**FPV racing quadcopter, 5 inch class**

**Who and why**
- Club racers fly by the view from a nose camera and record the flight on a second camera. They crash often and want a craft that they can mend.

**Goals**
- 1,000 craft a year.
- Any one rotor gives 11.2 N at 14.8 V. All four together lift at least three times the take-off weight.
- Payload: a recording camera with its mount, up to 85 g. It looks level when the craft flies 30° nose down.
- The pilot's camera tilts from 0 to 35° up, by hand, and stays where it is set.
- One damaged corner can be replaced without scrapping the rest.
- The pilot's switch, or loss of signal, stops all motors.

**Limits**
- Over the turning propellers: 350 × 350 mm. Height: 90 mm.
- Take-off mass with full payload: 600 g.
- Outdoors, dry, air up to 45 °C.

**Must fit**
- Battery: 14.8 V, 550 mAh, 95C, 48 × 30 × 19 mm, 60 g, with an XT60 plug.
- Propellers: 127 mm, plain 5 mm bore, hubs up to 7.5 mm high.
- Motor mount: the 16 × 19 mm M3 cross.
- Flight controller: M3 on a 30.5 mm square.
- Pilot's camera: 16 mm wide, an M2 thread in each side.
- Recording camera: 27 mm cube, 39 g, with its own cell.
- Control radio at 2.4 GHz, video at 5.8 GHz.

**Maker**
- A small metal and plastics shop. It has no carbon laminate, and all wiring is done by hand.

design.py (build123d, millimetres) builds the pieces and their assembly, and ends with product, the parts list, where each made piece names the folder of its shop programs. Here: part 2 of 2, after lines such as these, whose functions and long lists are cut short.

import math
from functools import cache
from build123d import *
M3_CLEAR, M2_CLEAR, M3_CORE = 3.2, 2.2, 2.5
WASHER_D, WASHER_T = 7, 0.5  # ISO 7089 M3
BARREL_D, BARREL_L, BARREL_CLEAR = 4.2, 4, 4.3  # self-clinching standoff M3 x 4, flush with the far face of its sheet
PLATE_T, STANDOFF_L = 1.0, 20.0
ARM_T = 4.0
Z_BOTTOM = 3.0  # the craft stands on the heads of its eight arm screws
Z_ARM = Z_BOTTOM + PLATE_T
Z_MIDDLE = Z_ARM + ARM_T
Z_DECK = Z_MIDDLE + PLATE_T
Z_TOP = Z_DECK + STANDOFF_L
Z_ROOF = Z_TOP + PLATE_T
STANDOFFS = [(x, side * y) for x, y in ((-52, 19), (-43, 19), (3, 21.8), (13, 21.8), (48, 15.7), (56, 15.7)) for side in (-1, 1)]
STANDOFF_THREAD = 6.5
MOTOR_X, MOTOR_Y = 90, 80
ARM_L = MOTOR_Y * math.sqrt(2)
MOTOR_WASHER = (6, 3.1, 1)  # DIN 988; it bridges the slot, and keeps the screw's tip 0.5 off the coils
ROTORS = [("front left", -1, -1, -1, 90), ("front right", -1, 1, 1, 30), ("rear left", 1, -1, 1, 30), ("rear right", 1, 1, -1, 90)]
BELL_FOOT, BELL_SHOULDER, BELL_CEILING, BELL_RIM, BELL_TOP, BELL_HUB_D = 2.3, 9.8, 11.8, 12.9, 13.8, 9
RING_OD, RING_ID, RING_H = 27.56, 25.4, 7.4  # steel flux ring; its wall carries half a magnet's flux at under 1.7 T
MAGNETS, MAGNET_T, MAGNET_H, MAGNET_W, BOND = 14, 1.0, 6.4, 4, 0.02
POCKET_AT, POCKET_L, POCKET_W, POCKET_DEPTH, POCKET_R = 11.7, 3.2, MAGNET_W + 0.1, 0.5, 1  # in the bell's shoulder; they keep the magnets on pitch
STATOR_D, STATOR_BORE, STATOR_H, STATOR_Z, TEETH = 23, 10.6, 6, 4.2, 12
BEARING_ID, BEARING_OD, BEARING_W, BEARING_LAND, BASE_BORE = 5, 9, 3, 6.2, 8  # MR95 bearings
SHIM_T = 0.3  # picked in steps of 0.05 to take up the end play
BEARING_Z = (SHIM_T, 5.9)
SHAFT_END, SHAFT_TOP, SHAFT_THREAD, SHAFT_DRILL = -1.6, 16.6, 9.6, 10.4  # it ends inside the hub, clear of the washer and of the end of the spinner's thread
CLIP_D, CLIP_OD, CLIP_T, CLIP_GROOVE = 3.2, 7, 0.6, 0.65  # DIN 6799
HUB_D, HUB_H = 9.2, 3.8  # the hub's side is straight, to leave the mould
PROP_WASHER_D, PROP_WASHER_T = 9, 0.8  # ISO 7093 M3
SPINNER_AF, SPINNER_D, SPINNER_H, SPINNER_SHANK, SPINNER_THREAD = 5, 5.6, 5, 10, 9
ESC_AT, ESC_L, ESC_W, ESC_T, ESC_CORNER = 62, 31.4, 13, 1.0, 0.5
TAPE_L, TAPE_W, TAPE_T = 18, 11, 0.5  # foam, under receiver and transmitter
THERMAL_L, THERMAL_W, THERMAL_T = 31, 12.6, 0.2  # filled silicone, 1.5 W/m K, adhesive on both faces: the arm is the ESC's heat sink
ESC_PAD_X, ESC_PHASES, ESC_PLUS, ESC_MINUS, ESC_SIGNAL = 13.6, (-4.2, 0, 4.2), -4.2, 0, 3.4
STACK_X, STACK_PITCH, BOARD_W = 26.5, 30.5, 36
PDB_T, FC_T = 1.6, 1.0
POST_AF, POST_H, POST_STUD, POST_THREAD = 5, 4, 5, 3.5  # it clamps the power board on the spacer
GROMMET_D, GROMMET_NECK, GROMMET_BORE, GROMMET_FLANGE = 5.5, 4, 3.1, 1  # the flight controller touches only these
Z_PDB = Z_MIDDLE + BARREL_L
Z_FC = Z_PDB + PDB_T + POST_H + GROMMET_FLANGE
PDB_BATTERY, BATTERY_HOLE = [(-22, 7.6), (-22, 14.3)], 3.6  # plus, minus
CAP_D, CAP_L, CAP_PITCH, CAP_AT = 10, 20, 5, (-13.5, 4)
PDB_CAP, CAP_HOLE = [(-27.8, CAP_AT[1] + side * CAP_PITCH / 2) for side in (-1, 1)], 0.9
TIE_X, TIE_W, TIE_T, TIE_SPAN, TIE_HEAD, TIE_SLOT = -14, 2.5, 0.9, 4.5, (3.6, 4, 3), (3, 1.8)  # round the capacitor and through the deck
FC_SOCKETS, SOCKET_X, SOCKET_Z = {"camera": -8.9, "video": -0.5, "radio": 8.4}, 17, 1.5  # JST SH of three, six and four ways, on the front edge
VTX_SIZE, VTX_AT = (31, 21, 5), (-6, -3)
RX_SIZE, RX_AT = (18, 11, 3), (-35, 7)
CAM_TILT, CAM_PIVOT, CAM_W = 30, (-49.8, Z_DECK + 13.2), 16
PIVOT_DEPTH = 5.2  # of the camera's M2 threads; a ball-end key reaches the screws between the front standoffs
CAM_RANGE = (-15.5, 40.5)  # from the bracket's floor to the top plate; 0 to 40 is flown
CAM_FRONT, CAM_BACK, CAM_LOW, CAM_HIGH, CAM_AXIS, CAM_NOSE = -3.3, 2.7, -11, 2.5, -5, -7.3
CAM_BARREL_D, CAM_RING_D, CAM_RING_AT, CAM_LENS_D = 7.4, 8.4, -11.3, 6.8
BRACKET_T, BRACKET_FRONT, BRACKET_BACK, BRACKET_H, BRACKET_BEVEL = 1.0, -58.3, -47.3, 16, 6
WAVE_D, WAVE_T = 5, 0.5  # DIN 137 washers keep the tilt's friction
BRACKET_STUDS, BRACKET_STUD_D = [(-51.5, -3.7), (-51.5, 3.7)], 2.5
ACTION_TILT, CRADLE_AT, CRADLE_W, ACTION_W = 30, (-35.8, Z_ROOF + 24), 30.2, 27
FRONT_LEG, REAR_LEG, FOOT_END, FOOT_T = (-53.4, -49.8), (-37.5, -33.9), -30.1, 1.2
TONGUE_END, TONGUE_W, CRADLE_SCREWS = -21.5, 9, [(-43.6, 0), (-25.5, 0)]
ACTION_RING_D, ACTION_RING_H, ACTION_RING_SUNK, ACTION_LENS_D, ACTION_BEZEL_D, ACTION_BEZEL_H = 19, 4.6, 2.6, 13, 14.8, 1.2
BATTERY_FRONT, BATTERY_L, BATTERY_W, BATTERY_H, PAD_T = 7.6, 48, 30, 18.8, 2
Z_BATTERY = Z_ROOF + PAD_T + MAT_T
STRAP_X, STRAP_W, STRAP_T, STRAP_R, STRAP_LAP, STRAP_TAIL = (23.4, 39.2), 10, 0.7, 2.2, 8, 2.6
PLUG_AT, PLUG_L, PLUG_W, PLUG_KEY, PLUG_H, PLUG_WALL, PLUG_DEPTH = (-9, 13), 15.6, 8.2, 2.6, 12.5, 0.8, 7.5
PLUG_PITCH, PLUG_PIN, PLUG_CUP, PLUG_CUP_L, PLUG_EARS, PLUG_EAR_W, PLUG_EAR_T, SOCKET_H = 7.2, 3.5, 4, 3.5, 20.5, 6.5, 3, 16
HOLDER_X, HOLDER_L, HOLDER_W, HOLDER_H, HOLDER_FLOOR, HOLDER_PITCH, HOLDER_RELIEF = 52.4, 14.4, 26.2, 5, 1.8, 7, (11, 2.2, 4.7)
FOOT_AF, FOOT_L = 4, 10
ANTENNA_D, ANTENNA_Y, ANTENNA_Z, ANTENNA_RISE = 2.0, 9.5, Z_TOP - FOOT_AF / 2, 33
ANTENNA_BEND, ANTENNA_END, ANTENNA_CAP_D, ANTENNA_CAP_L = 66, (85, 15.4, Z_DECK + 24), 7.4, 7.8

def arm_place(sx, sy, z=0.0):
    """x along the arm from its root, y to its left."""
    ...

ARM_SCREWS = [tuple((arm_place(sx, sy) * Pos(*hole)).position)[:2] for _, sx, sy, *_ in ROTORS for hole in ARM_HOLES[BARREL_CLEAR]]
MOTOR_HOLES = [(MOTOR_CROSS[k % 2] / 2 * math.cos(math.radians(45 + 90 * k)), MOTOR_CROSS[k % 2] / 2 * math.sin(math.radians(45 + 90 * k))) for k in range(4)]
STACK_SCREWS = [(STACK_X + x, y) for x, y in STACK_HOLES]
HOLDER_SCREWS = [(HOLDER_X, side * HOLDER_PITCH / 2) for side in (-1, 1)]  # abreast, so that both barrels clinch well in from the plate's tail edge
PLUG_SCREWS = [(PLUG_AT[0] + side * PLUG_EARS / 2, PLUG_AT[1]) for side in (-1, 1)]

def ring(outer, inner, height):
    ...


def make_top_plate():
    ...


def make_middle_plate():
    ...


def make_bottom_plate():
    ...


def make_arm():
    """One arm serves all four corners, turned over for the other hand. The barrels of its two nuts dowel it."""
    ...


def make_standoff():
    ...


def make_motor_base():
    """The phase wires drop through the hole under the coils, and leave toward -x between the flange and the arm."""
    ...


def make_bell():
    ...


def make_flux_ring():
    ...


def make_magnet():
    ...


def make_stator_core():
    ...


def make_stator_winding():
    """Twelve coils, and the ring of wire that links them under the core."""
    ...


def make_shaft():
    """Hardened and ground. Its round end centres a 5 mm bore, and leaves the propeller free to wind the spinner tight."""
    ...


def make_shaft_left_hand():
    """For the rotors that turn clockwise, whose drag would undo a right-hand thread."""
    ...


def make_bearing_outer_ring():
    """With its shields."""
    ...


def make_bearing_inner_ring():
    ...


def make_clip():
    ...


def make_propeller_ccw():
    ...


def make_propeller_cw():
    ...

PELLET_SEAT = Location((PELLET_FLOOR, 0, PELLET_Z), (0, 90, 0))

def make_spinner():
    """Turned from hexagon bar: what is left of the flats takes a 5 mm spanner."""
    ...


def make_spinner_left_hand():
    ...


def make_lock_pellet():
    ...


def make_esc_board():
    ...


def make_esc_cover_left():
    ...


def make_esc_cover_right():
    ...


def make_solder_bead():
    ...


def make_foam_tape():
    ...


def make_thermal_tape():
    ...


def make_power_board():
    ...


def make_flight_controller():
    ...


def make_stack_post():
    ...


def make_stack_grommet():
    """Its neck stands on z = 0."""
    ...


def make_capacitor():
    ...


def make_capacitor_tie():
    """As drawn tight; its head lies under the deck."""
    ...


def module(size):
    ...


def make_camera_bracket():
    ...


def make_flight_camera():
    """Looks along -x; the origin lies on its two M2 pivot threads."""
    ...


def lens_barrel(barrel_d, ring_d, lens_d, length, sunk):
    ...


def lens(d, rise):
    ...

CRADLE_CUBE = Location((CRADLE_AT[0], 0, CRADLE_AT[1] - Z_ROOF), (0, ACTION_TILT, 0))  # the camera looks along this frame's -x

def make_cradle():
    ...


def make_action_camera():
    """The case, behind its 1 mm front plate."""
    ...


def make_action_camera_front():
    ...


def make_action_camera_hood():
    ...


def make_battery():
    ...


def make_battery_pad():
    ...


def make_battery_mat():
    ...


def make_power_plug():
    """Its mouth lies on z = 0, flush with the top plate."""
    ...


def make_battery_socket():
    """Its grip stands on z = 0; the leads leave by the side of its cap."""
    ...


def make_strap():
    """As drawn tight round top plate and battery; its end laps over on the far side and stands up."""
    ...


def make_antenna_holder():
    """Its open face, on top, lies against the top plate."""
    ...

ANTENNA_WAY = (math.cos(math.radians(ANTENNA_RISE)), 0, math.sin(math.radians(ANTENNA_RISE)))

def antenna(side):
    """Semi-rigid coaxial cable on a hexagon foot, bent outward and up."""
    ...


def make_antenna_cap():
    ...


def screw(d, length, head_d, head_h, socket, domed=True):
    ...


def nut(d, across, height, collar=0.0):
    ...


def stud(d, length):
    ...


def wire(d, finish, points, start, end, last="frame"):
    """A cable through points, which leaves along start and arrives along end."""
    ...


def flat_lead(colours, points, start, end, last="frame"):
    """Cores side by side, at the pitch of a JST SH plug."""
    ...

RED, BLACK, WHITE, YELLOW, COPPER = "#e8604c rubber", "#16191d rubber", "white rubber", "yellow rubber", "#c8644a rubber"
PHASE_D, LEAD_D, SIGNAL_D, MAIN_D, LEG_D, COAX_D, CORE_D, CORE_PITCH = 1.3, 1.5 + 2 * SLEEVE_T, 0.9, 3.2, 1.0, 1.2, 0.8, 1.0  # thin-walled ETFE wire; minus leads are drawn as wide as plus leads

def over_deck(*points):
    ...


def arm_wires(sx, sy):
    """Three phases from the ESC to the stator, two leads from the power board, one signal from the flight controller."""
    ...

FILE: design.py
def body_wires(camera):
    """Battery, capacitor, camera, radios and the harness between the two boards."""
    AFT, FORE, OUT, IN = (1, 0, 0), (-1, 0, 0), (0, 1, 0), (0, -1, 0)
    top = Z_PDB + PDB_T
    plus, minus = [PLUG_AT[0] + side * PLUG_PITCH / 2 for side in (1, -1)]
    cup = lambda x: (x, PLUG_AT[1], Z_ROOF - PLUG_H - PLUG_CUP_L / 2)
    cap = lambda x: (x, PLUG_AT[1] + PLUG_W / 2, Z_ROOF + SOCKET_H - MAIN_D)
    pack = lambda z: (BATTERY_FRONT + 6.5, BATTERY_W / 2, Z_BATTERY + z)
    hole = lambda at, d: (STACK_X + at[0], at[1], top + d / 2)
    socket = lambda name: (STACK_X - SOCKET_X, FC_SOCKETS[name], Z_FC + FC_T + SOCKET_Z)
    foot = lambda side: (HOLDER_X - FOOT_L / 2, side * ANTENNA_Y, ANTENNA_Z)
    vtx = lambda end, dy: (VTX_AT[0] + end * VTX_SIZE[0] / 2, VTX_AT[1] + dy, Z_TOP - TAPE_T - VTX_SIZE[2] / 2)
    back = (camera * Pos(CAM_BACK, 0, CAM_AXIS)).position
    return [
        wire(MAIN_D, RED, [cap(plus), *over_deck((4.4, 25.5, 27.5)), pack(2.2)], OUT, IN),
        wire(MAIN_D, BLACK, [cap(minus), *over_deck((0.8, 29.8, 30.8)), pack(5.9)], OUT, IN),
        wire(MAIN_D, RED, [cup(plus), hole(PDB_BATTERY[0], MAIN_D)], (1, -0.5, 0), (1, -0.5, -0.1)),
        wire(MAIN_D, BLACK, [cup(minus), *over_deck((-4.5, 16.8, 6.5)), hole(PDB_BATTERY[1], MAIN_D)], (1, 1, 0), (1, -0.5, 0)),
        *[wire(LEG_D, colour, [(CAP_AT[0] + CAP_L / 2, at[1], top + LEG_D / 2), hole(at, LEG_D)], AFT, AFT) for colour, at in zip((RED, BLACK), PDB_CAP)],  # sleeved legs
        *flat_lead((RED, BLACK, RED, RED, WHITE), [(STACK_X + SOCKET_X, 0, top + SOCKET_Z), (STACK_X + SOCKET_X + 5, 0, Z_FC - 0.5), (STACK_X + SOCKET_X, 0, Z_FC + FC_T + SOCKET_Z)], AFT, FORE),
        *flat_lead((YELLOW, BLACK, RED), [socket("camera"), *over_deck((-10, -6, 11.8), (-28, -4.5, 9.5), (-40, 0, 5)), back], FORE, (-1, 0, math.tan(math.radians(CAM_TILT))), "camera"),
        *flat_lead((WHITE, WHITE, BLACK, YELLOW, BLACK, RED), [socket("video"), *over_deck((-10, -0.6, 12.2), (-27, -1.5, 11.6), (-33, -2.2, 13.9), (-28, -3, 16.8)), vtx(-1, 0)], FORE, AFT),
        *flat_lead((WHITE, YELLOW, BLACK, RED), [socket("radio"), *over_deck((-2, 6.5, 12.1), (-21, 6.5, 11.4)), (RX_AT[0] + 3, RX_AT[1], Z_DECK + TAPE_T + RX_SIZE[2])], FORE, (-1, 0, -1)),
        wire(COAX_D, BLACK, [foot(-1), *over_deck((36, -12.5, 17.5), (24, -3, 17)), vtx(1, -3.5)], FORE, FORE),
        wire(COAX_D, BLACK, [foot(1), *over_deck((20, 14, 17), (2, 18.3, 15), (-15, 18.3, 12), (-23, 13.5, 7)), (RX_AT[0] + RX_SIZE[0] / 2, RX_AT[1] + 4, Z_DECK + 2.5)], FORE, (-1, -0.4, -1)),
    ]


if __name__ == "__main__":
    FLIP = Rot(180, 0, 0)
    arms = [arm_place(sx, sy) for _, sx, sy, *_ in ROTORS]
    mounts = [a * Pos(ARM_L, 0, Z_MIDDLE) for a in arms]
    axles = [Pos(sx * MOTOR_X, sy * MOTOR_Y, Z_MIDDLE) for _, sx, sy, *_ in ROTORS]
    blades = [a * Rot(0, 0, r[4]) for a, r in zip(axles, ROTORS)]
    escs = [a * Pos(ESC_AT, 0, Z_MIDDLE + THERMAL_T) for a in arms]
    camera = Location((CAM_PIVOT[0], 0, CAM_PIVOT[1]), (0, CAM_TILT, 0))
    pivots = [camera * Pos(0, side * (CAM_W / 2 + BRACKET_T), 0) * Rot(-90 * side, 0, 0) for side in (-1, 1)]
    action = Pos(0, 0, Z_ROOF) * CRADLE_CUBE
    AHEAD = Rot(0, -90, 0)
    caps = [Plane((ANTENNA_END[0], side * ANTENNA_END[1], ANTENNA_END[2]), x_dir=(0, 1, 0), z_dir=ANTENNA_WAY).location for side in (-1, 1)]
    tapes = [Pos(*RX_AT, Z_DECK)] + [Pos(VTX_AT[0] + s * 7, VTX_AT[1], Z_TOP - TAPE_T) * Rot(0, 0, 90) for s in (-1, 1)]
    cones = [b * Pos(0, 0, BELL_TOP + HUB_H + PROP_WASHER_T) for b in blades]
    lands = [(ESC_PAD_X, v) for v in ESC_PHASES] + [(-ESC_PAD_X, v) for v in (ESC_PLUS, ESC_MINUS)]

    arm, standoff, foam_tape, thermal_tape, strap = make_arm(), make_standoff(), make_foam_tape(), make_thermal_tape(), make_strap()
    base, bell, flux_ring, magnet, shaft = make_motor_base(), make_bell(), make_flux_ring(), make_magnet(), make_shaft()
    core, winding, clip, spinner, pellet = make_stator_core(), make_stator_winding(), make_clip(), make_spinner(), make_lock_pellet()
    left_shaft, left_spinner = make_shaft_left_hand(), make_spinner_left_hand()
    outer_ring, inner_ring, shim = make_bearing_outer_ring(), make_bearing_inner_ring(), ring(BEARING_LAND, BEARING_ID + 0.05, SHIM_T)
    esc, cover_left, cover_right, bead, cap = make_esc_board(), make_esc_cover_left(), make_esc_cover_right(), make_solder_bead(), make_antenna_cap()
    m3x6, m3x8 = [screw(3, length, 5.7, 1.65, 2) for length in (6, 8)]
    arm_screw, plug_screw, m2x6 = screw(3, 6, 5.5, 3, 2.5, domed=False), screw(2.5, 4, 4.7, 1.4, 1.5), screw(2, 6, 3.8, 2, 1.5, domed=False)
    washer, prop_washer, wave_washer = ring(WASHER_D, M3_CLEAR, WASHER_T), ring(PROP_WASHER_D, M3_CLEAR, PROP_WASHER_T), ring(WAVE_D, M2_CLEAR, WAVE_T)
    lock_nut, small_nut, barrel, bracket_stud = nut(3, 5.5, 2.4, 1.6), nut(2.5, 5, 2, 0.75), ring(BARREL_D, 3, BARREL_L), stud(BRACKET_STUD_D, 6)
    post, grommet, motor_washer = make_stack_post(), make_stack_grommet(), ring(*MOTOR_WASHER)

    assembly = Compound(children=[
        Pos(0, 0, Z_MIDDLE) * make_middle_plate(),  # Middle plate-1
        Pos(0, 0, Z_BOTTOM) * make_bottom_plate(),  # Bottom plate-1
        Pos(0, 0, Z_TOP) * make_top_plate(),  # Top plate-1
        *[a * (Pos(0, 0, Z_ARM) if r[1] == r[2] else Pos(0, 0, Z_MIDDLE) * FLIP) * arm for a, r in zip(arms, ROTORS)],  # Arm
        *[Pos(x, y, Z_DECK) * FLIP * barrel for x, y in ARM_SCREWS],  # Arm nut
        *[Pos(x, y, Z_BOTTOM) * FLIP * arm_screw for x, y in ARM_SCREWS],  # Arm screw
        *[Pos(x, y, Z_DECK) * standoff for x, y in STANDOFFS],  # Standoff
        *[Pos(x, y, Z_MIDDLE) * FLIP * m3x6 for x, y in STANDOFFS],  # Deck screw
        *[Pos(x, y, Z_ROOF) * m3x6 for x, y in STANDOFFS],  # Top screw
        *[m * base for m in mounts],  # Motor base
        *[m * Pos(x, y, -ARM_T) * FLIP * motor_washer for m in mounts for x, y in MOTOR_HOLES],  # Motor washer
        *[m * Pos(x, y, -ARM_T - MOTOR_WASHER[2]) * FLIP * m3x8 for m in mounts for x, y in MOTOR_HOLES],  # Motor screw
        *[m * Pos(0, 0, STATOR_Z) * core for m in mounts],  # Stator core
        *[m * Pos(0, 0, STATOR_Z) * winding for m in mounts],  # Stator winding
        *[a * Pos(0, 0, z) * outer_ring for a in axles for z in BEARING_Z],  # Bearing outer ring
        *[a * Pos(0, 0, z) * inner_ring for a in axles for z in BEARING_Z],  # Bearing inner ring
        *[a * bell for a in axles],  # Bell
        *[a * Pos(0, 0, BELL_SHOULDER - RING_H) * flux_ring for a in axles],  # Flux ring
        *[a * Pos(0, 0, BELL_SHOULDER + POCKET_DEPTH - MAGNET_H) * Rot(0, 0, k * 360 / MAGNETS) * magnet for a in axles for k in range(MAGNETS)],  # Magnet
        *[b * shaft for b, r in zip(blades, ROTORS) if r[3] > 0],  # Shaft
        *[b * left_shaft for b, r in zip(blades, ROTORS) if r[3] < 0],  # Shaft left-hand
        *[a * shim for a in axles],  # Shim
        *[a * Pos(0, 0, -CLIP_T) * clip for a in axles],  # Shaft clip
        *[b * Pos(0, 0, BELL_TOP) * make_propeller_cw() for b, r in zip(blades, ROTORS) if r[3] < 0],  # Propeller CW
        *[b * Pos(0, 0, BELL_TOP) * make_propeller_ccw() for b, r in zip(blades, ROTORS) if r[3] > 0],  # Propeller CCW
        *[b * Pos(0, 0, BELL_TOP + HUB_H) * prop_washer for b in blades],  # Propeller washer
        *[c * spinner for c, r in zip(cones, ROTORS) if r[3] > 0],  # Spinner
        *[c * left_spinner for c, r in zip(cones, ROTORS) if r[3] < 0],  # Spinner left-hand
        *[c * PELLET_SEAT * pellet for c in cones],  # Lock pellet
        *[t * foam_tape for t in tapes],  # Foam tape
        *[e * Pos(0, 0, -THERMAL_T) * thermal_tape for e in escs],  # Thermal tape
        *[e * esc for e in escs],  # ESC board
        *[e * Pos(0, 0, ESC_T) * cover_left for e, r in zip(escs, ROTORS) if r[3] < 0],  # ESC cover left
        *[e * Pos(0, 0, ESC_T) * cover_right for e, r in zip(escs, ROTORS) if r[3] > 0],  # ESC cover right
        *[e * Pos(u, v, ESC_T) * bead for e in escs for u, v in lands],  # Solder bead
        *[Pos(x, y, Z_MIDDLE) * barrel for x, y in STACK_SCREWS],  # Stack spacer
        Pos(STACK_X, 0, Z_PDB) * make_power_board(),  # Power board-1
        *[Pos(x, y, Z_PDB + PDB_T) * post for x, y in STACK_SCREWS],  # Stack post
        Pos(STACK_X, 0, Z_FC) * make_flight_controller(),  # Flight controller-1
        *[Pos(x, y, Z_FC) * grommet for x, y in STACK_SCREWS],  # Stack grommet
        *[Pos(x, y, Z_FC + FC_T + GROMMET_FLANGE) * m3x6 for x, y in STACK_SCREWS],  # Stack screw
        Pos(*CAP_AT, Z_DECK + CAP_D / 2) * make_capacitor(),  # Capacitor-1
        Pos(TIE_X, CAP_AT[1], Z_DECK) * make_capacitor_tie(),  # Capacitor tie-1
        Pos(*RX_AT, Z_DECK + TAPE_T) * module(RX_SIZE),  # Receiver-1
        Pos(*VTX_AT, Z_TOP - TAPE_T - VTX_SIZE[2]) * module(VTX_SIZE),  # Video transmitter-1
        Pos(0, 0, Z_DECK) * make_camera_bracket(),  # Camera bracket-1
        *[Pos(x, y, Z_DECK + BRACKET_T) * FLIP * bracket_stud for x, y in BRACKET_STUDS],  # Bracket stud
        *[Pos(x, y, Z_MIDDLE) * FLIP * small_nut for x, y in BRACKET_STUDS],  # Bracket nut
        camera * make_flight_camera(),  # Flight camera-1
        camera * Pos(CAM_NOSE, 0, CAM_AXIS) * AHEAD * lens_barrel(CAM_BARREL_D, CAM_RING_D, CAM_LENS_D, CAM_NOSE - CAM_RING_AT, 0.3),  # Flight camera barrel-1
        camera * Pos(CAM_RING_AT + 0.8, 0, CAM_AXIS) * AHEAD * lens(CAM_LENS_D, 1.7),  # Flight camera lens-1
        *[p * wave_washer for p in pivots],  # Pivot washer
        *[p * Pos(0, 0, WAVE_T) * m2x6 for p in pivots],  # Pivot screw
        Pos(0, 0, Z_ROOF) * make_cradle(),  # Cradle-1
        *[Pos(x, y, Z_TOP) * FLIP * m3x8 for x, y in CRADLE_SCREWS],  # Cradle screw
        *[Pos(x, y, Z_ROOF + FOOT_T) * washer for x, y in CRADLE_SCREWS],  # Cradle washer
        *[Pos(x, y, Z_ROOF + FOOT_T + WASHER_T) * Rot(0, 0, 30) * lock_nut for x, y in CRADLE_SCREWS],  # Cradle nut
        action * make_action_camera(),  # Action camera-1
        action * make_action_camera_front(),  # Action camera front-1
        action * Pos(-ACTION_W / 2, 0, 0) * AHEAD * make_action_camera_hood(),  # Action camera hood-1
        action * Pos(-ACTION_W / 2 - ACTION_RING_H + ACTION_RING_SUNK + 0.5, 0, 0) * AHEAD * lens(ACTION_LENS_D, 2.8),  # Action camera lens-1
        Pos(BATTERY_FRONT, 0, Z_ROOF) * make_battery_pad(),  # Battery pad-1
        Pos(BATTERY_FRONT + BATTERY_L / 2, 0, Z_ROOF + PAD_T) * make_battery_mat(),  # Battery mat-1
        Pos(BATTERY_FRONT, 0, Z_BATTERY) * make_battery(),  # Battery-1
        Pos(*PLUG_AT, Z_ROOF) * make_power_plug(),  # Power plug-1
        *[Pos(x, y, Z_ROOF) * plug_screw for x, y in PLUG_SCREWS],  # Plug screw
        Pos(*PLUG_AT, Z_ROOF) * make_battery_socket(),  # Battery socket-1
        *[Pos(x, 0, 0) * strap for x in STRAP_X],  # Strap
        Pos(HOLDER_X, 0, Z_TOP - HOLDER_H) * make_antenna_holder(),  # Antenna holder-1
        *[Pos(x, y, Z_ROOF) * FLIP * barrel for x, y in HOLDER_SCREWS],  # Holder nut
        *[Pos(x, y, Z_TOP - HOLDER_H) * FLIP * m3x6 for x, y in HOLDER_SCREWS],  # Holder screw
        antenna(-1),  # Video antenna-1
        antenna(1),  # Radio antenna-1
        caps[0] * cap,  # Video antenna cap-1
        caps[1] * cap,  # Radio antenna cap-1
    ])

    def copies(name, count, first=1):
        return [f"{name}-{k}" for k in range(first, first + count)]

    def of_motor(name, k, each=1):
        return copies(name, each, (k - 1) * each + 1)

    def by_hand(clockwise, anticlockwise):
        return [f"{clockwise}-1", f"{anticlockwise}-1", f"{anticlockwise}-2", f"{clockwise}-2"]

    def step(names, way, travel):
        return {"put": names, "from": list(way), "travel": travel}

    def made(folder, material, finish, **more):
        return {"folder": folder, "material": material, "finish": finish, **more}

    def bought(name, finish, material, grams, **more):
        return {"bought": name, "finish": finish, "material": material, "grams": grams, **more}

    def thread(male, d, pitch, start, end):
        return {"male": male, "d": d, "pitch": pitch, "from": list(start), "to": list(end)}

    ABOVE, BELOW = (0, 0, 1), (0, 0, -1)
    MOTORS = range(1, len(ROTORS) + 1)
    PROPELLERS, COVERS = by_hand("Propeller CW", "Propeller CCW"), by_hand("ESC cover left", "ESC cover right")
    SHAFTS, SPINNERS = by_hand("Shaft left-hand", "Shaft"), by_hand("Spinner left-hand", "Spinner")
    IN_SHAFT = thread(False, 3, 0.5, (0, 0, SHAFT_TOP), (0, 0, SHAFT_TOP - SHAFT_THREAD))
    ON_SPINNER = thread(True, 3, 0.5, (0, 0, SPINNER_THREAD - SPINNER_SHANK), (0, 0, -SPINNER_SHANK))
    FLIGHT_CAMERA = ["Flight camera-1", "Flight camera barrel-1", "Flight camera lens-1"]
    ACTION_CAMERA = ["Action camera-1", "Action camera front-1", "Action camera hood-1", "Action camera lens-1"]
    FRAME = "aluminium 7075-T6"
    SLATE, PALE = "#39444f anodised aluminium", "#c3d3d6 anodised aluminium"
    STATOR, FPV, CUBE = "wound stator 2306, 12 teeth, 2600 rpm/V, 16.8 V 44 A", "FPV camera 16 mm, 5 V 0.6 W", "HD action camera, 27 mm cube, with its own cell"
    VIDEO_ANTENNA, RADIO_ANTENNA = [f"antenna {band} GHz on semi-rigid coax, with hexagon foot" for band in (5.8, 2.4)]
    BEARING, BARREL = "ball bearing MR95ZZ, 5 x 9 x 3", f"STANDOFF M3x{BARREL_L}"

    def motor_steps(k):
        """The rotor is balanced to G6.3 with putty under its crown before it slides into the bearings"""
        bearings = list(zip(of_motor("Bearing outer ring", k, 2), of_motor("Bearing inner ring", k, 2)))
        rotor = [{"put": [f"Bell-{k}"]}, step([f"Flux ring-{k}"], BELOW, 12), step(of_motor("Magnet", k, MAGNETS), BELOW, 12), step([SHAFTS[k - 1]], BELOW, 20)]
        return [{"put": [f"Motor base-{k}"]}, step(list(bearings[0]), BELOW, 8), step(list(bearings[1]), ABOVE, 8), step([f"Stator core-{k}", f"Stator winding-{k}"], ABOVE, 12),
                {"group": f"rotor {k}", "steps": rotor}, step([f"@rotor {k}"], ABOVE, 18), step([f"Shim-{k}"], BELOW, 5), step([f"Shaft clip-{k}"], (-1, 0, 0), 22)]

    product = {
        "name": "FPV racing quadcopter, 5 inch",
        "yearly": 1000,
        "balances": True,
        "pieces": {
            "Top plate": made("top_plate", FRAME, SLATE),
            "Middle plate": made("middle_plate", FRAME, SLATE),
            "Bottom plate": made("bottom_plate", FRAME, SLATE),
            "Arm": made("arm", FRAME, SLATE),
            "Standoff": made("standoff", "aluminium 6061-T6", "#8a1a66 anodised aluminium", threads=[thread(False, 3, 0.5, (0, 0, z), (0, 0, z + STANDOFF_THREAD)) for z in (0, STANDOFF_L - STANDOFF_THREAD)]),
            "Motor base": made("motor_base", "aluminium 7075-T6", "#e2e4e4 anodised aluminium"),
            "Bell": made("bell", "aluminium 7075-T6", PALE),
            "Flux ring": made("flux_ring", "mild steel S235", "zinc steel"),
            "Shaft": made("shaft", "stainless steel 420", "steel", threads=[IN_SHAFT]),
            "Shaft left-hand": made("shaft_left_hand", "stainless steel 420", "steel", threads=[IN_SHAFT]),
            "Spinner": made("spinner", "aluminium 7075-T6", "aluminium", threads=[ON_SPINNER]),
            "Spinner left-hand": made("spinner_left_hand", "aluminium 7075-T6", "aluminium", threads=[ON_SPINNER]),
            "Propeller CW": made("propeller_cw", "PA6-GF30", "#344454 plastic"),
            "Propeller CCW": made("propeller_ccw", "PA6-GF30", "#344454 plastic"),
            "ESC board": bought("speed controller 40 A, 4S, with 1.6 milliohm MOSFETs, without cover", "green", "FR4", 3),
            "ESC cover left": made("esc_cover_left", "PA6 V0", "#6e5733 plastic"),
            "ESC cover right": made("esc_cover_right", "PA6 V0", "#6e5733 plastic"),
            "Foam tape": made("foam_tape", "foam", "#202020 rubber"),
            "Thermal tape": made("thermal_tape", "silicone", "#50565a rubber"),
            "Power board": made("power_board", "FR4", "green"),
            "Flight controller": made("flight_controller", "FR4", "green"),
            "Camera bracket": made("camera_bracket", "aluminium 5052-H32", "#4a4a48 anodised aluminium"),
            "Cradle": made("cradle", "TPU", "#4d4a44 plastic"),
            "Antenna holder": made("antenna_holder", "PA6-GF30", "#26282a plastic"),
            "Battery pad": made("battery_pad", "foam", "#141414 rubber"),
            "Battery mat": made("battery_mat", "rubber", "#141414 rubber"),
            "Arm nut": {"bought": BARREL, "finish": "stainless steel"},  # the hardened kind, for hard sheet
            "Stack spacer": {"bought": BARREL, "finish": "stainless steel"},
            "Holder nut": {"bought": BARREL, "finish": "stainless steel"},
            "Arm screw": {"bought": "ISO4762 M3x6", "finish": "stainless steel"},
            "Stack screw": {"bought": "ISO7380 M3x6", "finish": "stainless steel"},
            "Holder screw": {"bought": "ISO7380 M3x6", "finish": "stainless steel"},
            "Plug screw": {"bought": "ISO7380 M2.5x4", "finish": "stainless steel"},
            "Deck screw": {"bought": "ISO7380 M3x6", "finish": "stainless steel"},
            "Top screw": {"bought": "ISO7380 M3x6", "finish": "stainless steel"},
            "Motor screw": {"bought": "ISO7380 M3x8", "finish": "stainless steel"},
            "Motor washer": bought("support washer DIN 988, 3 x 6 x 1", "steel", "steel", 0.16),
            "Cradle screw": {"bought": "ISO7380 M3x8", "finish": "stainless steel"},
            "Cradle washer": {"bought": "ISO7089 M3"},
            "Cradle nut": {"bought": "ISO10511 M3"},
            "Bracket stud": {"bought": "STUD M2.5x6"},
            "Bracket nut": {"bought": "ISO10511 M2.5"},
            "Pivot washer": {"bought": "DIN137 M2"},
            "Pivot screw": {"bought": "ISO4762 M2x6"},
            "Bearing outer ring": bought(BEARING, "steel", "steel", 0.4),
            "Bearing inner ring": bought(BEARING, "steel", "steel", 0.2),
            "Shaft clip": {"bought": "DIN6799 3.2"},
            "Propeller washer": bought("large washer ISO 7093 M3, 3.2 x 9 x 0.8, dark coated", "#344454 paint", "steel", 0.35),
            "Lock pellet": bought("nylon thread-lock pellet 1.2 x 1.5", "blue plastic", "PA6", 0.002),
            "Solder bead": bought("solder SAC305, one joint", "tin", "tin", 0.05),
            "Stack post": bought("nylon hexagon spacer M3 x 4, male and female", "white plastic", "PA6", 0.1,
                                 threads=[thread(True, 3, 0.5, (0, 0, 0), (0, 0, -POST_STUD)), thread(False, 3, 0.5, (0, 0, POST_H), (0, 0, POST_H - POST_THREAD))]),
            "Stack grommet": bought("silicone grommet M3, for a 4 mm hole", "white rubber", "silicone", 0.05),
            "Shim": bought("brass shim washer 5 x 6.2 x 0.3", "brass", "brass", 0.03),
            "Magnet": bought("arc magnet N52SH, 6.4 x 4 x 1", "chrome", "neodymium", 0.19),
            "Stator core": bought(STATOR, "#6d6e72 paint", "electrical steel", 8.5),
            "Stator winding": bought(STATOR, "copper", "copper", 5.5),
            "Capacitor": bought("electrolytic capacitor 1000 uF 25 V, low ESR, 10 x 20", "black plastic", "aluminium", 2.5),
            "Receiver": bought("radio receiver 2.4 GHz, 5 V 0.3 W, sleeved", "black plastic", "FR4", 1.5),
            "Video transmitter": bought("video transmitter 5.8 GHz, 7 to 24 V 2 W, shielded", "aluminium", "aluminium", 8.3),
            "Flight camera": bought(FPV, "#e89458 plastic", "ABS", 3.5, threads=[thread(False, 2, 0.4, (0, side * CAM_W / 2, 0), (0, side * (CAM_W / 2 - PIVOT_DEPTH), 0)) for side in (-1, 1)]),
            "Flight camera barrel": bought(FPV, "chrome", "aluminium", 0.8),
            "Flight camera lens": bought(FPV, "#56677a plastic", "glass", 0.2),
            "Action camera": bought(CUBE, "#1e1e1c plastic", "PC", 34),
            "Action camera front": bought(CUBE, "#d4d8dc plastic", "aluminium", 2),
            "Action camera hood": bought(CUBE, "chrome", "aluminium", 2),
            "Action camera lens": bought(CUBE, "#56677a plastic", "glass", 1),
            "Battery": bought("lithium polymer battery 4S 14.8 V 550 mAh 95C, with balance socket", "#141414 plastic", "lithium polymer", 60),

            "Power plug": bought("XT60E-M panel plug, male, 60 A", "yellow plastic", "PA6", 4.5,
                                 threads=[thread(False, 2.5, 0.45, (side * PLUG_EARS / 2, 0, -PLATE_T), (side * PLUG_EARS / 2, 0, -PLATE_T - PLUG_EAR_T)) for side in (-1, 1)]),
            "Battery socket": bought("XT60 socket, female, 60 A, with angle cap", "yellow plastic", "PA6", 4),
            "Capacitor tie": bought("cable tie 2.5 x 100, trimmed", "black plastic", "PA6", 0.1),
            "Strap": bought("hook-and-loop battery strap 10 x 150", "#c8683a plastic", "fabric", 1.2),
            "Video antenna": bought(VIDEO_ANTENNA, "#1c1f23 plastic", "copper", 0.7),
            "Video antenna cap": bought(VIDEO_ANTENNA, "#f06a58 plastic", "PC", 0.5),
            "Radio antenna": bought(RADIO_ANTENNA, "#1c1f23 plastic", "copper", 0.7),
            "Radio antenna cap": bought(RADIO_ANTENNA, "#f06a58 plastic", "PC", 0.5),
        },
        # The pivot screws turn with the camera; the wave washers under their heads slip on the bracket
        "bodies": {
            "frame": ["Middle plate-1"],
            **{f"{r[0]} rotor": [f"Bell-{k}", f"Flux ring-{k}", SHAFTS[k - 1], f"Shim-{k}", f"Shaft clip-{k}", SPINNERS[k - 1], f"Lock pellet-{k}", f"Propeller washer-{k}", PROPELLERS[k - 1],
                                 *of_motor("Magnet", k, MAGNETS), *of_motor("Bearing inner ring", k, 2)] for k, r in zip(MOTORS, ROTORS)},
            "camera": FLIGHT_CAMERA + copies("Pivot washer", 2) + copies("Pivot screw", 2),
        },
        "joins": [
            *[[c, "Middle plate-1", "press"] for c in copies("Arm nut", 8) + copies("Stack spacer", 4)],
            *[[c, "Top plate-1", "press"] for c in copies("Holder nut", 2)],
            *[[c, "Camera bracket-1", "press"] for c in copies("Bracket stud", 2)],
            *[[c, f"Motor base-{k}", "press"] for k in MOTORS for c in of_motor("Bearing outer ring", k, 2)],
            *[[c, f"Flux ring-{k}", "glue"] for k in MOTORS for c in of_motor("Magnet", k, MAGNETS)],
            *[[c, f"ESC board-{k}", "solder"] for k in MOTORS for c in of_motor("Solder bead", k, len(lands))],
            *[join for k in MOTORS for join in ([f"Stator core-{k}", f"Motor base-{k}", "glue"], [f"Flux ring-{k}", f"Bell-{k}", "glue"], [SHAFTS[k - 1], f"Bell-{k}", "press"],
                                                [f"Shaft clip-{k}", SHAFTS[k - 1], "snap"], [f"Lock pellet-{k}", SPINNERS[k - 1], "press"],
                                                [f"Thermal tape-{k}", f"Arm-{k}", "glue"], [f"ESC board-{k}", f"Thermal tape-{k}", "glue"], [COVERS[k - 1], f"ESC board-{k}", "glue"])],
            *[[c, "Flight controller-1", "snap"] for c in copies("Stack grommet", 4)],
            ["Foam tape-1", "Middle plate-1", "glue"], ["Receiver-1", "Foam tape-1", "glue"],
            ["Capacitor tie-1", "Capacitor-1", "tie"], ["Capacitor tie-1", "Middle plate-1", "tie"],
            # Medium thread lock, which a key undoes; the top screws, which come out often, have a nylon patch instead
            *[[c, f"Motor base-{k}", "glue"] for k in MOTORS for c in of_motor("Motor screw", k, 4)],
            *[[a, b, "glue"] for male, female, count in (("Deck screw", "Standoff", 12), ("Arm screw", "Arm nut", 8), ("Holder screw", "Holder nut", 2))
              for a, b in zip(copies(male, count), copies(female, count))],
            *[[c, other, "glue"] for c in copies("Foam tape", 2, 2) for other in ("Top plate-1", "Video transmitter-1")],
            *[[a, b, "glue"] for unit in (FLIGHT_CAMERA, ACTION_CAMERA) for a, b in zip(unit, unit[1:])],  # each camera comes whole, its lens screwed in
            ["Battery pad-1", "Top plate-1", "glue"], ["Battery mat-1", "Battery pad-1", "glue"], ["Action camera-1", "Cradle-1", "snap"],
            ["Power plug-1", "Battery socket-1", "press"],  # sprung contacts that part by hand
            # The straps close by hook and loop
            *[[c, other, "tie"] for c in copies("Strap", 2) for other in ("Top plate-1", "Battery-1")],
        ],
        "joints": [
            *[{"name": r[0], "type": "hinge", "on": "frame", "moves": f"{r[0]} rotor", "at": list(a.position), "axis": [0, 0, 1]} for r, a in zip(ROTORS, axles)],
            {"name": "camera tilt", "type": "hinge", "on": "frame", "moves": "camera", "at": list(camera.position), "axis": [0, 1, 0], "range": [end - CAM_TILT for end in CAM_RANGE],
             "holds_by": ["Camera bracket-1", "Flight camera-1"]},
        ],
        # 2600 rpm/V gives 0.0037 N m an ampere: 35 A rated, 40 A to speed up, and 38,480 rpm unloaded at 14.8 V.
        # The small pack feeds that to one motor at a time. The flight controller reads the power board's shunt and holds the sum to 52 A,
        # which gives all four about 5 N each, about four times the craft's weight; all four at 11.2 N would need about 140 A
        "drives": [{"joint": r[0], "by": [f"Stator core-{k}", f"Magnet-{(k - 1) * MAGNETS + 1}"], "rated": 0.129, "peak": 0.147, "speed": 38480 * 6, "brake": False} for k, r in zip(MOTORS, ROTORS)],
        # The payload is a usual action camera with its cradle; the small one in the cradle weighs 39 g
        "tools": [{"on": "Cradle-1", "at": list(action.position), "payload_kg": 0.085}],
        # Rails: VBAT, 14.8 V from the battery through the XT60 pair, 14 AWG leads and a 0.25 milliohm shunt on the power board; limited to 52 A
        #        5 V, 1 A, from the power board: flight controller, flight camera, receiver
        #        9 V, 1 A, from the power board through the flight controller: video transmitter
        #        3.3 V from regulators on the flight controller (0.6 A) and on each ESC (0.05 A)
        #        gate supply on each ESC, 15 V at most, through a resistor and a Zener diode
        # Each motor: three 20 AWG phases from the ESC on its arm; that takes an 18 AWG pair from the power board and one signal wire from the flight controller,
        # which returns through the pair's black lead
        # No brakes or encoders: the ESCs brake electrically and read the idle phase. Gyro, battery voltage and current are read on the flight controller
        # Camera, transmitter, receiver: one JST SH lead each to the flight controller, where no two sockets have the same number of ways.
        # Stop: the radio's arm switch or loss of signal; the XT60 cuts all power
        # The order names no wires: all are soldered or plugged before the top plate goes on, and the power plug stands on its short leads until then
        "cables": [w for _, sx, sy, *_ in ROTORS for w in arm_wires(sx, sy)] + body_wires(camera),
        "order": [
            {"put": ["Middle plate-1"]},
            step(copies("Arm nut", 8), ABOVE, 6), step(copies("Stack spacer", 4), BELOW, 6),
            {"group": "nose", "steps": [{"put": ["Camera bracket-1"]}, step(copies("Bracket stud", 2), ABOVE, 22), step(FLIGHT_CAMERA, ABOVE, 20),
                                        *[step([f"Pivot {piece}-{k}"], (0, side, 0), 8) for k, side in ((1, -1), (2, 1)) for piece in ("washer", "screw")]]},
            step(["@nose"], ABOVE, 10), step(copies("Bracket nut", 2), BELOW, 8),
            step(["Power board-1"], ABOVE, 25), step(copies("Stack post", 4), ABOVE, 25), step(["Capacitor-1"], ABOVE, 25), {"put": ["Capacitor tie-1"], "in_place": "tied"},
            step(copies("Standoff", 12), ABOVE, 22), step(copies("Deck screw", 12), BELOW, 10),
            *[step([c], BELOW, 12) for c in copies("Arm", 4)], step(["Bottom plate-1"], BELOW, 8), step(copies("Arm screw", 8), BELOW, 8),
            *[s for k in MOTORS for s in ({"group": f"motor {k}", "steps": motor_steps(k)}, step([f"@motor {k}"], ABOVE, 10))],
            step(copies("Motor washer", 16), BELOW, 5), step(copies("Motor screw", 16), BELOW, 10),
            step(copies("Thermal tape", 4), ABOVE, 25), step(copies("ESC board", 4), ABOVE, 25), step(copies("Solder bead", 4 * len(lands)), ABOVE, 5), step(COVERS, ABOVE, 25),
            step(["Foam tape-1"], ABOVE, 25), step(["Receiver-1"], ABOVE, 25),
            {"group": "controller", "steps": [{"put": ["Flight controller-1"]}, step(copies("Stack grommet", 4), ABOVE, 5)]},
            step(["@controller"], ABOVE, 25), step(copies("Stack screw", 4), ABOVE, 25),
            {"group": "tail", "steps": [{"put": ["Antenna holder-1"]}, *[step([f"{kind} antenna-1", f"{kind} antenna cap-1"], ABOVE, 8) for kind in ("Video", "Radio")]]},
            {"group": "roof", "steps": [{"put": ["Top plate-1"]}, step(copies("Holder nut", 2), ABOVE, 6),
                                        step(["@tail"], BELOW, 20), step(copies("Holder screw", 2), BELOW, 8), step(["Cradle-1"], ABOVE, 10),
                                        *[step([f"Cradle {piece}-{k}"], way, 25) for k, way in ((1, (0, -1, 0)), (2, (1, 0, 0))) for piece in ("washer", "nut")],
                                        step(copies("Cradle screw", 2), BELOW, 10),
                                        step(copies("Foam tape", 2, 2), BELOW, 5), step(["Video transmitter-1"], BELOW, 10)]},
            step(["Power plug-1"], ABOVE, 18), step(["@roof"], ABOVE, 18), step(copies("Top screw", 12), ABOVE, 10), step(copies("Plug screw", 2), ABOVE, 5),
            step(ACTION_CAMERA, tuple((action * Pos(-1, 0, 0)).position - action.position), 35),
            *[{"group": f"cone {k}", "steps": [{"put": [SPINNERS[k - 1]]}, step([f"Lock pellet-{k}"], tuple(Plane(c * PELLET_SEAT).z_dir), 4), step([f"Propeller washer-{k}"], BELOW, 12)]}
              for k, c in zip(MOTORS, cones)],
            step(PROPELLERS, ABOVE, 8), *[step([f"@cone {k}"], ABOVE, 12) for k in MOTORS],
            step(["Battery pad-1"], ABOVE, 10), step(["Battery mat-1"], ABOVE, 10), step(["Battery-1"], ABOVE, 10), {"put": copies("Strap", 2), "in_place": "wound"},
            step(["Battery socket-1"], ABOVE, 8),
        ],
        "show": [
            {"move": {"camera tilt": -CAM_TILT}, "seconds": 0.8},
            {"move": {"camera tilt": 0}, "seconds": 0.7},
            {"move": {r[0]: r[3] * 360 for r in ROTORS}, "seconds": 1.5},
            {"move": {r[0]: r[3] * 2520 for r in ROTORS}, "seconds": 3, "steady": True},
        ],
        "spec": {"grams": 500, "volts": 14.8, "loads": [{"on": f"Motor base-{k}", "newtons": 11.2, "way": list(ABOVE)} for k in MOTORS],
                 "mates": [["Flight controller-1", f"holes {STACK_PITCH}"]]},
    }
